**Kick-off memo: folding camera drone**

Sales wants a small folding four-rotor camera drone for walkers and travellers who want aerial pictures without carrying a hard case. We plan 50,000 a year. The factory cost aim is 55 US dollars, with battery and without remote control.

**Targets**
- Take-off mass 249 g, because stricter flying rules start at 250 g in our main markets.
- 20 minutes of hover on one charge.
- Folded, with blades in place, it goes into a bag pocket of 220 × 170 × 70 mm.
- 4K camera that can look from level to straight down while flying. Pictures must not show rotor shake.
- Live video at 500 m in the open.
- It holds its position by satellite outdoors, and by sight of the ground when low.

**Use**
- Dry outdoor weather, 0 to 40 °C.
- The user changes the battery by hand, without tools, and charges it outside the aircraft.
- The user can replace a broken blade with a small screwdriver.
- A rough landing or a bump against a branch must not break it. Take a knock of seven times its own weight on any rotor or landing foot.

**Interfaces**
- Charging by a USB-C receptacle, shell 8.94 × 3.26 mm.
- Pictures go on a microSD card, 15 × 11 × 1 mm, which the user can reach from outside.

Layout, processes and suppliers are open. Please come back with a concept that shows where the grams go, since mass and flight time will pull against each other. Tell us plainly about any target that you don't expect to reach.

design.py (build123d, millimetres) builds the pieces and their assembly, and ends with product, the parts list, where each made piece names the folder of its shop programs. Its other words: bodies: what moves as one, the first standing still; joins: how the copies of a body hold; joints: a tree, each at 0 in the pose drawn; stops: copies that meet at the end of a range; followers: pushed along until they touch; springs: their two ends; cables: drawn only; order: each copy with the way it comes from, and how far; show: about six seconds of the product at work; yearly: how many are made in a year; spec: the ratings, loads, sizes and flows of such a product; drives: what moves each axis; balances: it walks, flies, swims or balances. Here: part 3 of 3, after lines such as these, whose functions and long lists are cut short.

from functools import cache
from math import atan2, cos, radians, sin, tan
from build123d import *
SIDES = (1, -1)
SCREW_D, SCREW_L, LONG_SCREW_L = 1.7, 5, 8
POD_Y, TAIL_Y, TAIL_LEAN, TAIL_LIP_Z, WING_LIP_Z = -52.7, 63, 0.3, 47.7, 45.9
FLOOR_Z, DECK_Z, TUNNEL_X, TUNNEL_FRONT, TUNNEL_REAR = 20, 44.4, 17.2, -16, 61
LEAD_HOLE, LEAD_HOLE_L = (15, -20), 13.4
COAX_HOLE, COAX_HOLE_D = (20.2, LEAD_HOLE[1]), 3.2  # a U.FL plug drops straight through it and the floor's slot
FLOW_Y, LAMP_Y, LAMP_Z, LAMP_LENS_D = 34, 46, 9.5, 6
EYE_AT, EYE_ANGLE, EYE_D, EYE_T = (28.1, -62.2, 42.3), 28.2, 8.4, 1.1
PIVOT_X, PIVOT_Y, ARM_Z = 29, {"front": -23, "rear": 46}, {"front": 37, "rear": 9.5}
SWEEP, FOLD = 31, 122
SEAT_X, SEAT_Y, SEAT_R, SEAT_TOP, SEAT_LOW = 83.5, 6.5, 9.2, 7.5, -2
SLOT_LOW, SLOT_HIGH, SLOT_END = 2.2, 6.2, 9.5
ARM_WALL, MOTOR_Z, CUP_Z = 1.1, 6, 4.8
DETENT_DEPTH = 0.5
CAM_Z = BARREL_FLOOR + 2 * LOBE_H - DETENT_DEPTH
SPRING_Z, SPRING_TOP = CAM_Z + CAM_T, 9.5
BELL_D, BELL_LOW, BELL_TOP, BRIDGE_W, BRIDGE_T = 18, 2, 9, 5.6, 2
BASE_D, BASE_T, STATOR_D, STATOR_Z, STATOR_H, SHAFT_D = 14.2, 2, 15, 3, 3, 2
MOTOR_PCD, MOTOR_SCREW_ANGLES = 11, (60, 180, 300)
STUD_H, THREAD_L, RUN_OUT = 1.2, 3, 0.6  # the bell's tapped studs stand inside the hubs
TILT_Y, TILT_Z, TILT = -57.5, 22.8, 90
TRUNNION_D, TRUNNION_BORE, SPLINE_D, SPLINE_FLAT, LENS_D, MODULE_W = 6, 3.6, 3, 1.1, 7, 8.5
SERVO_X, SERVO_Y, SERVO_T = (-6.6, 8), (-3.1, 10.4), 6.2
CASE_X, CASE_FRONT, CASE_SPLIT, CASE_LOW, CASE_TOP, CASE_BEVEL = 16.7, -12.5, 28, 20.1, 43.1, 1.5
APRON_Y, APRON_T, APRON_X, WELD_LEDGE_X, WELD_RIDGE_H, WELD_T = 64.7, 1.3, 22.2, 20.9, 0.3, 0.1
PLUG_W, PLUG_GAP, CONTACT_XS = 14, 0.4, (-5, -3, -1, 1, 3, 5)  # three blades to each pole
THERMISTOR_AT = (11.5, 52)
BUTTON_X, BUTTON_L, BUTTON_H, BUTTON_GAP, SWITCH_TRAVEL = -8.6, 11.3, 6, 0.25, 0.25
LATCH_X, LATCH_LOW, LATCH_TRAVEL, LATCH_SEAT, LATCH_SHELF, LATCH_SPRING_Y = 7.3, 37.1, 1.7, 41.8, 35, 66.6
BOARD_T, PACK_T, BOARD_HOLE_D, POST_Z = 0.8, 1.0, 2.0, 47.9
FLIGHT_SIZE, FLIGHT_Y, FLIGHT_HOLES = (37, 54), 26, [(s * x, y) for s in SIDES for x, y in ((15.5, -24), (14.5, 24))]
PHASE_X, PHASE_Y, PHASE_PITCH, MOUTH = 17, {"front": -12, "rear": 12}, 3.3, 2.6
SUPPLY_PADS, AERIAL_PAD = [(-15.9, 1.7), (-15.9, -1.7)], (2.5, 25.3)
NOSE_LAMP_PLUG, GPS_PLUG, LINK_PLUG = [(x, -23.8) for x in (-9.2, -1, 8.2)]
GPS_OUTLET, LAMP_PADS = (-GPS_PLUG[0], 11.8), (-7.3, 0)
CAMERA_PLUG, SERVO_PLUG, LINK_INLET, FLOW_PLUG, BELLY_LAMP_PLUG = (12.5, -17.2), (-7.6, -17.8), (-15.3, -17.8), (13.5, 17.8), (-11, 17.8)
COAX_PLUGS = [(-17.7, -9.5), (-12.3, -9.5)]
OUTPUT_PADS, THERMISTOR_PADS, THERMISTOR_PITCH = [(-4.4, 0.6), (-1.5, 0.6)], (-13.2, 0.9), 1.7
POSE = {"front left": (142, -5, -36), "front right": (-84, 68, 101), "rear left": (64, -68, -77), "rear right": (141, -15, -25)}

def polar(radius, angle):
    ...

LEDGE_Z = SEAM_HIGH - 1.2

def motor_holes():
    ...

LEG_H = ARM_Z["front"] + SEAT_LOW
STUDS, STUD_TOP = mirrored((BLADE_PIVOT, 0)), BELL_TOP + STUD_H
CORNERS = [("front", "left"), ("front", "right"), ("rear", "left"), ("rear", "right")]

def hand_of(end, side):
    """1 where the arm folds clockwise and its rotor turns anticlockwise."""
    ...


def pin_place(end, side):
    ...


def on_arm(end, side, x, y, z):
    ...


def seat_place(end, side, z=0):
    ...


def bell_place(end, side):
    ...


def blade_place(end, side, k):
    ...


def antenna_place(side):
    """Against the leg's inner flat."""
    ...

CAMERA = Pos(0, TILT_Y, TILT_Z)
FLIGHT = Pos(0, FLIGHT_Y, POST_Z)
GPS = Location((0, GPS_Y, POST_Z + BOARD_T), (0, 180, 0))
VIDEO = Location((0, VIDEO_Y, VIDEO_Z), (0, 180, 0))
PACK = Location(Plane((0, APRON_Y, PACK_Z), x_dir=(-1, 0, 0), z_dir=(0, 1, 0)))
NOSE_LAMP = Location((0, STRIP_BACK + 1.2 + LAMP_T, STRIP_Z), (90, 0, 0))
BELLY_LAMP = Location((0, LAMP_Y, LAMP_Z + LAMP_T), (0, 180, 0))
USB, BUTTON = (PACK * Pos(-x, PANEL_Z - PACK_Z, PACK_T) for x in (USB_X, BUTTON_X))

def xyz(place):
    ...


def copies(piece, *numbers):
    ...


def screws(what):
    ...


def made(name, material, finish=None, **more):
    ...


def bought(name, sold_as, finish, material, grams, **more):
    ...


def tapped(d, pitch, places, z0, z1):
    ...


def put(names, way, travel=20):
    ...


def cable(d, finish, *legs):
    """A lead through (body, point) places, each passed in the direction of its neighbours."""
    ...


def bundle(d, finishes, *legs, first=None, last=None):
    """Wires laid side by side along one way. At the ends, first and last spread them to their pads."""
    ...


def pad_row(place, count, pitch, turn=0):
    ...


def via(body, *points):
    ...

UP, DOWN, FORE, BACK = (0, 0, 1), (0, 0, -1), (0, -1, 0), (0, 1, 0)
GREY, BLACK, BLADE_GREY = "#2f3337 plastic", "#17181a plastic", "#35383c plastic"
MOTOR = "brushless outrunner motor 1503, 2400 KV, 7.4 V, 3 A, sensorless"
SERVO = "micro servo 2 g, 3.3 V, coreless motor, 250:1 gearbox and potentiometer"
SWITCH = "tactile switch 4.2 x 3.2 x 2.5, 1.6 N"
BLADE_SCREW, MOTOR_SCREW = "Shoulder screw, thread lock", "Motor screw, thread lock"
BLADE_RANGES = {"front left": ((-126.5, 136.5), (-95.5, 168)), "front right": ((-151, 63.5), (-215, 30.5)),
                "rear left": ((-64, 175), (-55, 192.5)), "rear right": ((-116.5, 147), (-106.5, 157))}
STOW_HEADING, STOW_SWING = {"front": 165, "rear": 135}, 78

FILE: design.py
pieces = {
    **made("Lower shell", "PC-ABS", GREY), **made("Main frame", "PC-ABS", GREY), **made("Top cover", "ABS", GREY),
    **made("Belly cover", "ABS", GREY), **made("Nose fascia", "ABS", GREY),
    **made("Light guide", "PC", "#5f656b plastic"), **made("Eye insert", "PC", "#0b0b0d plastic"), **made("Lamp lens", "PC", "clear"),
    **made("Belly pad", "rubber EPDM", "black rubber"),
    **made("Front arm left", "PA6-GF30", GREY), **made("Front arm right", "PA6-GF30", GREY),
    **made("Rear arm left", "PA6-GF30", GREY), **made("Rear arm right", "PA6-GF30", GREY),
    **made("Channel cover A", "PA6-GF30", GREY), **made("Channel cover B", "PA6-GF30", GREY),
    **made("Leg", "PA6-GF30", GREY), **made("Rear cap", "PA6-GF30", GREY),
    **made("Pivot pin", "zinc", "zinc"), **made("Detent cam", "acetal (POM)", "white plastic"), **made("Detent spring", "spring steel", "steel"),
    **made("Propeller blade CCW", "PA6-GF30", BLADE_GREY), **made("Propeller blade CW", "PA6-GF30", BLADE_GREY),
    **made(BLADE_SCREW, "bolt steel 23MnB4", "blackened steel", threads=[{"male": True, "d": 2, "pitch": 0.4, "from": [0, 0, -RUN_OUT], "to": [0, 0, -THREAD_L]}]),
    **made("Camera bracket", "ABS", BLACK), **made("Camera cheek", "ABS", BLACK),
    **made("Camera front shell", "ABS", BLACK), **made("Camera back shell", "ABS", BLACK), **made("Damper", "silicone", "grey rubber"),
    **made("Flight board", "FR4"), **made("GPS board", "FR4"), **made("Video board", "FR4"), **made("Pack board", "FR4"), **made("Lamp board", "FR4"),
    **made("Heat plate", "aluminium 5052-H32", "black anodised aluminium"), **made("Thermal pad", "rubber", "#8fb4d9 plastic"),
    **made("Battery tray", "PC-ABS V0", GREY), **made("Battery lid", "PC-ABS V0", GREY, set=True), **made("Battery end cap", "PC-ABS V0", GREY, set=True),
    **made("Battery latch", "acetal (POM)", GREY), **made("Latch spring", "spring steel", "steel"), **made("Power button", "ABS", GREY),
    **made("Light pipe", "PC", "#5a5f64 plastic"), **made("Cell foam", "foam", "black foam"),
    **bought("Motor base", MOTOR, "aluminium", "aluminium", 0.9, threads=tapped(1.6, 0.35, motor_holes(), 0, BASE_T)),
    **bought("Motor stator", MOTOR, "#23262a paint", "steel", 1.7), **bought("Motor winding", MOTOR, "copper", "copper", 1.9),
    **bought("Motor bearing", MOTOR, "steel", "steel", 0.2), **bought("Motor magnets", MOTOR, "blackened steel", "neodymium", 1.0),
    **bought("Motor bell", MOTOR, "aluminium", "aluminium", 2.3, threads=tapped(2, 0.4, STUDS, STUD_TOP - RUN_OUT, BELL_TOP - BRIDGE_T)),
    **bought("Tilt servo case", SERVO, BLACK, "plastic", 1.9), **bought("Tilt servo output", SERVO, "white plastic", "acetal", 0.1),
    **bought("Camera module", "4K camera module 8.5 x 8.5, 80 degree lens, 3.3 V", "#050608 plastic", "plastic", 0.9),
    **bought("Optical flow module", "optical flow sensor module with lens, UART, 3.3 V", BLACK, "plastic", 0.8),
    **bought("GPS patch antenna", "ceramic GPS patch antenna 18 x 18 x 2", "#d9c9ae plastic", "ceramic", 2.7),
    **bought("Strip antenna", "5 GHz strip antenna with U.FL lead", BLACK, "FR4", 0.2),
    **bought("Video processor", "4K video processor with 256 MB of DDR3 in its package, QFN-88, 1.2 W", BLACK, "plastic", 0.3),

    **bought("Cell", "lithium-ion pouch cell 803065, 3.7 V 1.7 Ah, 15 C", "aluminium", "lithium-ion", 30),
    **bought("Thermistor", "NTC thermistor 100k, B 4100, epoxy bead", BLACK, "plastic", 0.05),
    **bought("Battery plug", "blade battery connector, 6 way, 2 mm pitch, 7 A a blade, 21 A, female", BLACK, "nylon", 1),
    **bought("Battery socket", "blade battery connector, 6 way, 2 mm pitch, 7 A a blade, 21 A, male", BLACK, "nylon", 1.2),
    **bought("USB-C socket", "USB-C receptacle, upright, 7.5 high, 5 V 3 A", "steel", "stainless steel", 0.5),
    **bought("Power switch body", SWITCH, "steel", "plastic", 0.05), **bought("Power switch plunger", SWITCH, BLACK, "plastic", 0.01),
    "Screw": {"bought": f"TAPPING {SCREW_D}x{SCREW_L}"}, "Long screw": {"bought": f"TAPPING {SCREW_D}x{LONG_SCREW_L}"},
    MOTOR_SCREW: {"bought": "ISO7045 M1.6x3"},
}

bodies = {
    "frame": ["Lower shell-1"],  # takes the camera bracket too, which floats on its dampers
    "camera": ["Camera front shell-1", "Camera back shell-1", "Camera module-1", "Tilt servo case-1", *screws("head")],
    "battery": ["Battery tray-1", "Battery lid-1", "Battery end cap-1", "Battery plug-1", "Cell-1", "Cell-2", "Cell foam-1", "Pack board-1",
                "USB-C socket-1", "Power switch body-1", "Light pipe-1", "Latch spring-1", "Thermistor-1"],
    "latch": ["Battery latch-1"],
    "button": ["Power button-1"],
    "plunger": ["Power switch plunger-1"],
}
joins = [
    ["Light guide-1", "Nose fascia-1", "glue"], ["Eye insert-1", "Nose fascia-1", "glue"], ["Eye insert-2", "Nose fascia-1", "glue"],
    ["Lamp board-1", "Light guide-1", "glue"], ["Lamp board-2", "Belly cover-1", "glue"], ["Lamp lens-1", "Belly cover-1", "glue"],
    ["Optical flow module-1", "Belly cover-1", "glue"], ["Belly pad-1", "Belly cover-1", "glue"], ["Belly pad-2", "Belly cover-1", "glue"],
    ["Strip antenna-1", "Leg-1", "glue"], ["Strip antenna-2", "Leg-2", "glue"], ["Camera module-1", "Camera front shell-1", "glue"],
    ["GPS patch antenna-1", "GPS board-1", "solder"], ["Video processor-1", "Video board-1", "solder"],
    ["USB-C socket-1", "Pack board-1", "solder"], ["Power switch body-1", "Pack board-1", "solder"], ["Light pipe-1", "Battery end cap-1", "glue"],
    ["Thermal pad-1", "Heat plate-1", "glue"], ["Cell-1", "Battery tray-1", "glue"], ["Cell-2", "Cell-1", "glue"], ["Cell foam-1", "Cell-2", "glue"],
    ["Thermistor-1", "Cell-2", "glue"], ["Cell-1", "Pack board-1", "solder"], ["Cell-2", "Pack board-1", "solder"],
    ["Tilt servo output-1", "Camera bracket-1", "press"],
    # ultrasonic welds, drawn as welded: lid and end cap are moulded with the ridges that melt
    ["Battery lid-1", "Battery tray-1", "weld"], ["Battery end cap-1", "Battery tray-1", "weld"], ["Battery end cap-1", "Battery lid-1", "weld"],
    *[[f"Damper-{n}", holder, "snap"] for n in (1, 2, 3, 4) for holder in ("Camera bracket-1", "Main frame-1")],
]
joints = [
    {"name": "camera tilt", "type": "hinge", "on": "frame", "moves": "camera", "at": xyz(CAMERA), "axis": [1, 0, 0], "range": [0, TILT]},
    {"name": "battery slide", "type": "slide", "on": "frame", "moves": "battery", "at": [0, TAIL_Y, CASE_SPLIT], "axis": list(BACK), "range": [0, 80],
     "comes_out": True, "after": {"latch": LATCH_TRAVEL}, "holds_by": ["Battery latch-1", "Top cover-1"]},
    {"name": "latch", "type": "slide", "on": "battery", "moves": "latch", "at": [0, LATCH_SPRING_Y, LATCH_SEAT], "axis": list(DOWN), "range": [0, LATCH_TRAVEL]},
    {"name": "power button", "type": "slide", "on": "battery", "moves": "button", "at": xyz(BUTTON), "axis": list(FORE), "range": [0, BUTTON_GAP + SWITCH_TRAVEL]},
    {"name": "power switch", "type": "slide", "on": "battery", "moves": "plunger", "at": xyz(BUTTON), "axis": list(FORE), "range": [0, SWITCH_TRAVEL]},
]
stops = [
    {"joint": "battery slide", "at": 0, "between": ["Battery end cap-1", "Top cover-1"]},
    {"joint": "latch", "at": 0, "between": ["Battery latch-1", "Battery end cap-1"]},
    {"joint": "latch", "at": LATCH_TRAVEL, "between": ["Battery latch-1", "Battery end cap-1"]},
    {"joint": "power button", "at": 0, "between": ["Power button-1", "Battery end cap-1"]},
    {"joint": "power button", "at": BUTTON_GAP + SWITCH_TRAVEL, "between": ["Power button-1", "Power switch plunger-1"]},
]
drives = [{"joint": "camera tilt", "by": ["Tilt servo output-1", "Tilt servo case-1"], "rated": 0.01, "peak": 0.02, "speed": 30, "brake": False}]
springs = [{"copy": "Latch spring-1", "from": ["battery", [0, LATCH_SPRING_Y, LATCH_SHELF]], "to": ["latch", [0, LATCH_SPRING_Y, LATCH_SEAT]]}]
# the switch's own spring brings plunger and button back
followers = [{"joint": "power switch", "between": ["Power switch plunger-1", "Power button-1"], "toward": -1}]
cables, arm_groups, arm_steps, blade_steps = [], [], [], []
spread, spin, stowed = {}, {}, {}

for n, corner in enumerate(CORNERS, 1):
    end, side = corner
    name, hand, x = f"{end} {side}", hand_of(*corner), 1 if side == "left" else -1
    link, rotor, fold = f"{name} arm", f"{name} rotor", f"{name} fold"
    twin = 1 if end == "front" else 2
    arm_copy = f"{end.capitalize()} arm {side}-1"
    channel = f"Channel cover {'A' if hand > 0 else 'B'}-{twin}"
    foot = [f"Leg-{n}", f"Strip antenna-{n}"] if end == "front" else [f"Rear cap-{n - 2}"]
    stator = [f"Motor base-{n}", f"Motor stator-{n}", f"Motor winding-{n}", *copies("Motor bearing", 2 * n - 1, 2 * n)]
    bell = [f"Motor bell-{n}", f"Motor magnets-{n}"]
    motor_screws, blade_screws = copies(MOTOR_SCREW, 3 * n - 2, 3 * n - 1, 3 * n), copies(BLADE_SCREW, 2 * n - 1, 2 * n)
    blades = copies(f"Propeller blade {'CCW' if hand > 0 else 'CW'}", 2 * twin - 1, 2 * twin)
    pivot = pin_place(*corner)

    bodies[link] = [arm_copy, channel, *foot, *stator, *motor_screws, *screws(f"{name} channel"), *screws(f"{name} cap")]
    bodies[rotor] = bell + blade_screws
    bodies[f"{name} cam"] = [f"Detent cam-{n}"]

    # stowed, both blades are swung together and point back beside the arm
    bridge, *swung = POSE[name]
    heading = (0 if side == "left" else 180) + hand * (SWEEP + STOW_HEADING[end])
    turn = (heading - bridge) % 180 - 90
    toward = 1 if sin(radians(heading - bridge - turn)) > 0 else -1
    stow = {rotor: hand * turn}
    # stowing the blades first keeps them clear of the body; nothing locks the fold until then
    joints.append({"name": fold, "type": "hinge", "on": "frame", "moves": link, "at": xyz(pivot), "axis": [0, 0, -hand], "range": [0, FOLD],
                   "after": stow, "lifted": True, "holds_by": [f"Detent cam-{n}", arm_copy]})
    joints.append({"name": rotor, "type": "hinge", "on": link, "moves": rotor, "at": xyz(bell_place(*corner)), "axis": [0, 0, hand]})
    for k in (0, 1):
        blade = f"{name} blade {k + 1}"
        bodies[blade] = [blades[k]]
        joints.append({"name": blade, "type": "hinge", "on": rotor, "moves": blade, "at": xyz(blade_place(*corner, k)), "axis": list(UP), "range": list(BLADE_RANGES[name][k])})
        stops += [{"joint": blade, "at": angle, "between": [blades[k], blades[1 - k]]} for angle in BLADE_RANGES[name][k]]
        spread[blade] = -swung[k]
        stow[blade] = toward * (1 - 2 * k) * STOW_SWING - swung[k]
    spin[rotor] = 5 * 360 + stow[rotor]
    stowed[name] = stow
    joints.append({"name": f"{name} detent", "type": "slide", "on": "frame", "moves": f"{name} cam", "at": xyz(pivot * Pos(0, 0, CAM_Z)), "axis": list(UP), "range": [-0.05, DETENT_DEPTH + 0.05]})
    followers.append({"joint": f"{name} detent", "between": [f"Detent cam-{n}", arm_copy], "toward": -1})
    springs.append({"copy": f"Detent spring-{n}", "from": [f"{name} cam", xyz(pivot * Pos(0, 0, SPRING_Z))], "to": ["frame", xyz(pivot * Pos(0, 0, SPRING_TOP))]})
    stops += [{"joint": fold, "at": angle, "between": [arm_copy, "Main frame-1" if end == "front" else "Lower shell-1"]} for angle in (0, FOLD)]
    drives.append({"joint": rotor, "by": [f"Motor stator-{n}", f"Motor bell-{n}"], "rated": 0.012, "peak": 0.018, "speed": 72000, "brake": False})

    arm_groups.append({"group": link, "steps": [
        {"put": [arm_copy]}, put(stator + bell, UP), put(motor_screws, DOWN), put(channel, DOWN), put(screws(f"{name} channel"), DOWN),
        put(f"@{name} leg" if end == "front" else foot, DOWN), put(screws(f"{name} cap"), DOWN, 45)]})
    blade_steps += [put(blades[0], UP), put(blade_screws[0], UP), put(blades[1], UP), put(blade_screws[1], UP)]
    if end == "front":
        arm_groups.insert(-1, {"group": f"{name} leg", "steps": [{"put": [foot[0]]}, put(foot[1], UP, 40)]})
    arm_groups.append({"group": f"{name} cartridge", "steps": [{"put": [f"Pivot pin-{n}"]}, put(f"Detent spring-{n}", DOWN), put(f"Detent cam-{n}", DOWN)]})
    arm_steps += [put(f"@{link}", UP, 60), put(f"@{name} cartridge", UP, 40), put(screws(f"{name} pin"), UP, 40)]

    # three phase wires run along the channel, round the barrel and up to the flight board; their braid is a fourth, plain cable round them
    in_arm = lambda *points: via(link, *[on_arm(*corner, *p) for p in points])
    mid = (SLOT_LOW + SLOT_HIGH) / 2
    py, pz, fore = PIVOT_Y[end], ARM_Z[end] + mid, 1 if end == "front" else -1
    pads = FLIGHT * Pos(x * PHASE_X, PHASE_Y[end], BOARD_T)
    rise = ([(26.3, py + 4.8, pz), (23.2, py + 3.3, pz), (21, py + 1, pz + 3), (19.3, py + 3, 49), (18.5, py + 14, 50), (18.5, 2, 50), (18.2, 9, 50.3)] if end == "front" else
            [(26.3, py - 4.8, pz), (23.2, py - 3.3, pz), (20.9, py - 0.5, pz + 3.5), (20.4, py - 0.3, 26), (20.2, py + 1, 42), (20.1, py, 47.8), (18.8, py - 3.5, 50)])
    way = [*in_arm((SEAT_X + MOTOR_PCD / 2, SEAT_Y, MOTOR_Z + 0.5), (SEAT_X + MOTOR_PCD / 2 - 0.4, SEAT_Y, 3.8), (SEAT_X + 1.5, SEAT_Y, 1.6), (SEAT_X - 5, SEAT_Y - 0.3, 1.6),
                   (SEAT_X - 9.5, SEAT_Y - 1.8, 2.2), (68, 4.7, 4), (60, 4.9, 5), (26, 4.9, 5), (19, 3.2, 4.6), (13.5, -0.1, mid), (8, -0.8, mid), (3.7, -4.1, mid), (-0.8, -5.45, mid)),
           *via("frame", *[(x * a, b, c) for a, b, c in rise], pads)]
    cables += [*bundle(0.7, ["red", "white", "black"], *way, last=pad_row(pads, 3, PHASE_PITCH, 90 * x)), cable(1.7, "black fabric", *way)]
    if end == "front":
        plug = VIDEO * Pos(*COAX_PLUGS[n - 1], BOARD_T + 1.3)
        cables.append(cable(0.6, "grey rubber",
                            *via(link, antenna_place(side) * Pos(0.6, 0, 24)),
                            *in_arm((SEAT_X + 3.4, SEAT_Y, -2.5), (SEAT_X + 2.6, SEAT_Y, -0.2), (SEAT_X - 5, SEAT_Y - 0.3, 0.2), (SEAT_X - 9.5, SEAT_Y - 1.6, 0.8), (68, 4.9, 2.6),
                                    (60, 5.2, 3.2), (26, 5.2, 3.2), (19, 3.2, 3), (13.5, -0.1, 2.8), (8, -0.6, 2.8), (3.3, -3.8, 2.8), (-0.8, -4.9, 2.8)),
                            *via("frame", (x * 26.9, py + 4.6, 39.8), (x * 23.6, py + 3.7, 39.6), (x * 21, py + 3, 38.4), *[(x * COAX_HOLE[0], COAX_HOLE[1], z) for z in (LEDGE_Z, FLOOR_Z)],
                                 (x * 18.3, -19.3, 13.8), *([] if x > 0 else [(-10, -19, 11.5), (4, -19, 11.5)]), (plug.position.X, -13, 11.6), (plug.position.X, -6, 11.6), plug)))

for side in ("left", "right"):
    fold = next(joint for joint in joints if joint["name"] == f"front {side} fold")
    fold["after"] = {**stowed[f"rear {side}"], f"rear {side} fold": FOLD, **stowed[f"front {side}"]}

# Supply rails
#   VBAT 7.4 V (8.4 V full), 4 A in hover, 13 A lasting, 19 A for seconds: two 25 A cells, through the pack board's 25 A fuse, power switch and shunt, the 21 A blade connector and a 20 AWG pair to the flight board
#   3.3 V, 0.4 A: flight board converter, for the controller, the motor drivers' logic, inertial sensor, barometer, radio, GPS and compass
#   3.3 V, 1.5 A, 1.5 V, 0.2 A and 0.9 V, 1 A: video board converters, for the processor and its memory, Wi-Fi, card, camera, servo and flow module
#   USB 5 V, 1.5 A: the pack board's charger, which reads the thermistor on the cells
# Loads
#   four motors, 3 A lasting and 4.5 A peak each: a back-EMF driver with six 12 A MOSFETs each on the flight board (0.3 W at 3 A), by three coloured 28 AWG wires in a braid, soldered
#   tilt servo and its potentiometer: video board, by a plugged three-wire lead through the hollow trunnion, beside the camera's flat cable
#   GPS and compass, nose lamp: flight board, plugged; belly lamp and flow module: video board, plugged
#   there is no stop button on the aircraft: the controller disarms the drivers, and the pack's button cuts VBAT
top = lambda place, at, z=0.0: place * Pos(*at, BOARD_T + z)
COLOURS = ["red", "black", "white", "yellow", "green", "blue"]


def plugged(place, at, turn=0):
    """The mouth of a side-entry socket, and the point behind its plug where the wires may start to bend."""
    return [top(place, at, 1.4) * Rot(0, 0, turn) * Pos(0, -out) for out in (MOUTH, MOUTH + 2.5)]


# plus and minus run as a twisted pair all the way, so that the compass feels no loop; the twist is left out
poles = lambda y, z: [(s * CONTACT_XS[-2], y, z) for s in (-1, 1)]
cables += bundle(1.4, COLOURS[:2], *via("frame", (0, TUNNEL_FRONT - 4, 26), (-2, -26.5, 26.5), (-8, -28, 28.5), (-14, -24, 30.5), (-20, -16.5, 30.5), (-20.4, -6, 30.5), (-20.3, 8, 31), (-20.2, 20, 34.5),
                                        (-19.9, FLIGHT_Y - 0.5, 40.5), (-19, FLIGHT_Y, 45.2), FLIGHT * Pos(SUPPLY_PADS[0][0], 0)),
                 first=poles(TUNNEL_FRONT - 4, 26), last=[FLIGHT * Pos(*at) for at in SUPPLY_PADS])
# in the pack: up between the tabs, and over the cells beside the foam
cables += bundle(1.4, COLOURS[:2], *via("battery", (3, APRON_Y, 22.8), (2.5, 62.4, 25), (1.5, 62, 30), (0, 62, 36.5), (-3, 59.5, 39.5), (-8.5, 55, 39), (-9, 45, 38.7), (-9, 2, 38.7), (-7, -4.5, 38.7), (-2, -8, 34), (0, -8, CASE_SPLIT)),
                 first=[PACK * Pos(*at) for at in reversed(OUTPUT_PADS)], last=poles(-8, CASE_SPLIT))
sensor_pads = PACK * Pos(*THERMISTOR_PADS)
cables += bundle(0.3, ["black"] * 2, *via("battery", sensor_pads, (13, 62.9, 24.5), (13, 62.7, 33), (12.5, 61.5, 37.5), (THERMISTOR_AT[0], 58, 37.8), (THERMISTOR_AT[0], THERMISTOR_AT[1] + 2.5, 37.6)),
                 first=pad_row(sensor_pads, 2, THERMISTOR_PITCH, 90))
gps_lead = [*plugged(GPS, GPS_OUTLET, 180), *reversed(plugged(FLIGHT, GPS_PLUG))]
cables += [cable(0.6, f"{colour} rubber", *via("frame", *[Pos(k - 2.5, 0) * place for place in gps_lead])) for k, colour in enumerate(COLOURS)]
link_out, link_in, lamp_out, belly_out, flow_in, servo_in = (plugged(FLIGHT, LINK_PLUG), plugged(VIDEO, LINK_INLET), plugged(FLIGHT, NOSE_LAMP_PLUG),
                                                             plugged(VIDEO, BELLY_LAMP_PLUG, 180), plugged(VIDEO, FLOW_PLUG, 180), plugged(VIDEO, SERVO_PLUG))
# the leads of flow module and belly lamp lie in a loop each, so that they are plugged while the belly cover stands open on its tail edge
service_loop = lambda side: [(side * x, y, 14) for x, y in ((6, 50), (6.5, 55), (10.5, 57.5), (14.5, 55), (15.5, 48), (13, 37))]
cables += [
    *bundle(0.55, COLOURS[:4], *via("frame", *link_out, (7.8, -8, 48), (7.5, -14, 46), (7, -20, 45.6), (7, -24, 41.5), (10, -24, 30), (14.5, -21, 22), (15.3, -19.5, 16.5), *reversed(link_in)),
            first=pad_row(link_out[0], 4, 1), last=pad_row(link_in[0], 4, 1)),
    *bundle(0.4, COLOURS[:2], *via("frame", NOSE_LAMP * Pos(*LAMP_PADS), (-7.8, -65.7, 45.4), (-8.6, -63.5, 47), (-9.2, -59, 48.2), (-13, -50, 47.6), (-16.3, -38, 46.6), (-16, -15, 46.5), (-11.5, -7.5, 48.5), *reversed(lamp_out)),
            first=pad_row(NOSE_LAMP * Pos(*LAMP_PADS), 2, 2, 270), last=pad_row(lamp_out[0], 2, 1)),
    *bundle(0.4, COLOURS[:4], *via("frame", (-8, FLOW_Y + 3, 10.5), (-10, FLOW_Y + 4.5, 11.2), (-10, FLOW_Y + 8, 12.6), *service_loop(-1), *reversed(flow_in)), last=pad_row(flow_in[0], 4, 1)),
    *bundle(0.4, COLOURS[:2], *via("frame", BELLY_LAMP * Pos(*LAMP_PADS), *service_loop(1), *reversed(belly_out)),
            first=pad_row(BELLY_LAMP * Pos(*LAMP_PADS), 2, 2, 270), last=pad_row(belly_out[0], 2, 1)),
    # the control link's quarter-wave aerial ends free
    cable(0.6, "grey rubber", *via("frame", top(FLIGHT, AERIAL_PAD), (2, 53.5, 50.5), (-1, 58, 50.8), (-8, 60.3, 50.5), (-17, 60.3, 49.3), (-20.3, 56, 47))),
]


def through_trunnion(in_head, dz, *last):
    return [*via("camera", *[CAMERA * Pos(*at, dz) for at in (*in_head, (-8.7, -0.3), (-12.5, 0))]),
            *via("frame", CAMERA * Pos(-14.9, 1.5 - dz, 2), CAMERA * Pos(-14.7, 5 - dz, 10), CAMERA * Pos(-14.6, 5.5 - dz, 16.5), CAMERA * Pos(-14.2, 11, 19.6), (-12.8 - dz, -38, 41.8),
                 (-12.5 - dz, -31, 37), (-12 - dz, -23.5, 25), (-12 - dz, LEAD_HOLE[1], 19.5), *last)]


# the camera's flat cable, 2.5 wide between its ends, is given by its thickness
cables.append(cable(0.3, "#b9782a plastic", *through_trunnion([(-MODULE_W / 2, -4.2), (-7.2, -3.7)], 0.7, (-CAMERA_PLUG[0], -16.5, 14.8), top(VIDEO, (CAMERA_PLUG[0], CAMERA_PLUG[1] - 2), 0.6))))
cables += bundle(0.4, ["orange", "red", "black"], *through_trunnion([(SERVO_X[0], 2)], -0.5, (-9.5, -19.8, 14.5), (-4, -19.8, 13.2), (4.5, -19.3, 13.4), *reversed(servo_in)),
                 last=pad_row(servo_in[0], 3, 1))

# the leads are laid, soldered and plugged between these steps, before each cover goes on
order = [
    *arm_groups,
    {"group": "head", "steps": [{"put": ["Camera front shell-1"]}, put("Camera module-1", BACK), put(["Tilt servo case-1", "Tilt servo output-1"], BACK), put("Camera back shell-1", BACK), put(screws("head"), BACK)]},
    {"group": "camera unit", "steps": [{"put": ["Camera bracket-1"]}, put("@head", (-1, 0, 0), 35), put("Camera cheek-1", (-1, 0, 0)), put(screws("cheek"), UP), put(copies("Damper", 1, 2, 3, 4), UP)]},
    {"group": "chassis", "steps": [{"put": ["Main frame-1"]}, put("@camera unit", DOWN, 40), put("Battery socket-1", DOWN)]},
    {"group": "GPS unit", "steps": [{"put": ["GPS board-1"]}, put("GPS patch antenna-1", UP)]},
    {"group": "video unit", "steps": [{"put": ["Video board-1"]}, put("Video processor-1", DOWN)]},
    {"group": "plate", "steps": [{"put": ["Heat plate-1"]}, put("Thermal pad-1", UP)]},
    {"group": "nose", "steps": [{"put": ["Nose fascia-1"]}, put("Light guide-1", BACK), put("Lamp board-1", BACK), *[put(f"Eye insert-{n}", (*polar(1, side * EYE_ANGLE - 90), 0)) for n, side in enumerate(SIDES, 1)]]},
    {"group": "belly", "steps": [{"put": ["Belly cover-1"]}, put(["Lamp lens-1", "Optical flow module-1"], UP), put("Lamp board-2", UP), put(copies("Belly pad", 1, 2), DOWN)]},
    {"group": "pack unit", "steps": [{"put": ["Pack board-1"]}, put("USB-C socket-1", BACK), put(["Power switch body-1", "Power switch plunger-1"], BACK)]},
    {"group": "end cap", "steps": [{"put": ["Battery end cap-1"]}, put("Light pipe-1", FORE), put("Power button-1", FORE), put("Battery latch-1", FORE), put("Latch spring-1", FORE)]},
    # on the open bench: the cells lie flat on either side of the board while tabs and leads are soldered, and are then folded together; the fold is left out
    {"group": "cell pack", "steps": [{"put": ["Cell-1"]}, put("Cell-2", UP), put("@pack unit", BACK), put(["Cell foam-1", "Thermistor-1"], UP)]},
    {"group": "battery", "steps": [{"put": ["Battery tray-1"]}, put("@cell pack", UP, 40), put("Battery plug-1", UP), put("Battery lid-1", UP), put("@end cap", BACK)]},
    {"group": "aircraft", "steps": [
        {"put": ["Lower shell-1"]}, put("@chassis", UP, 50), put(screws("frame"), DOWN), *arm_steps,
        put("Flight board-1", UP), put("@GPS unit", UP), put(screws("deck boards"), UP),
        put("@nose", FORE, 40), put("Top cover-1", UP, 40), put(copies("Long screw", 1, 2), DOWN), put(screws("cover"), DOWN, 50),
        put("@video unit", DOWN), put("@plate", DOWN), put(screws("plate"), DOWN), put("@belly", DOWN), put(screws("belly"), DOWN), *blade_steps]},
    # it is the battery that slides into the aircraft, and the ramp of its hook that presses the latch down
    {"put": ["@battery"]},
    {**put("@aircraft", FORE, 90), "aside": {"Battery latch-1": [0, 0, -LATCH_TRAVEL]}},
]

# a knock of 7 times the weight on a front and a rear motor, and on a foot along its arm; the pull of a blade at 12,000 rpm
KNOCK, BLADE_PULL = 17, 62
loads = [{"on": f"Motor base-{n}", "newtons": KNOCK, "way": list(UP)} for n in (1, 3)]
loads += [{"on": "Leg-1", "newtons": KNOCK, "way": xyz((*polar(-1, -SWEEP), 0)), "at": xyz(seat_place("front", "left", SEAT_LOW - LEG_H) * Pos(5, 0))},
          {"on": "Propeller blade CW-1", "newtons": BLADE_PULL, "way": xyz((*polar(1, sum(POSE["front left"][:2])), 0)), "at": xyz(blade_place("front", "left", 0) * Pos(27, 0, 3))}]

product = {
    "name": "Folding camera quadcopter drone",
    "yearly": 50000,
    "balances": True,
    "pieces": pieces, "bodies": bodies, "joins": joins, "joints": joints, "stops": stops, "drives": drives,
    "followers": followers, "springs": springs, "cables": cables, "order": order,
    "show": [
        {"move": spread, "seconds": 0.6},
        {"move": {**spin, "camera tilt": TILT}, "seconds": 2.4, "steady": True},
        {"move": {"camera tilt": 0, **{joint: angle for stow in stowed.values() for joint, angle in stow.items() if "blade" in joint}}, "seconds": 0.8},
        {"move": {"rear left fold": FOLD, "rear right fold": FOLD}, "seconds": 1.1},
        {"move": {"front left fold": FOLD, "front right fold": FOLD}, "seconds": 1.1},
    ],
    "spec": {"grams": 249, "volts": 7.4, "watts": 33, "run_hours": 0.33, "use": "outdoor", "celsius": [0, 40], "loads": loads},
}
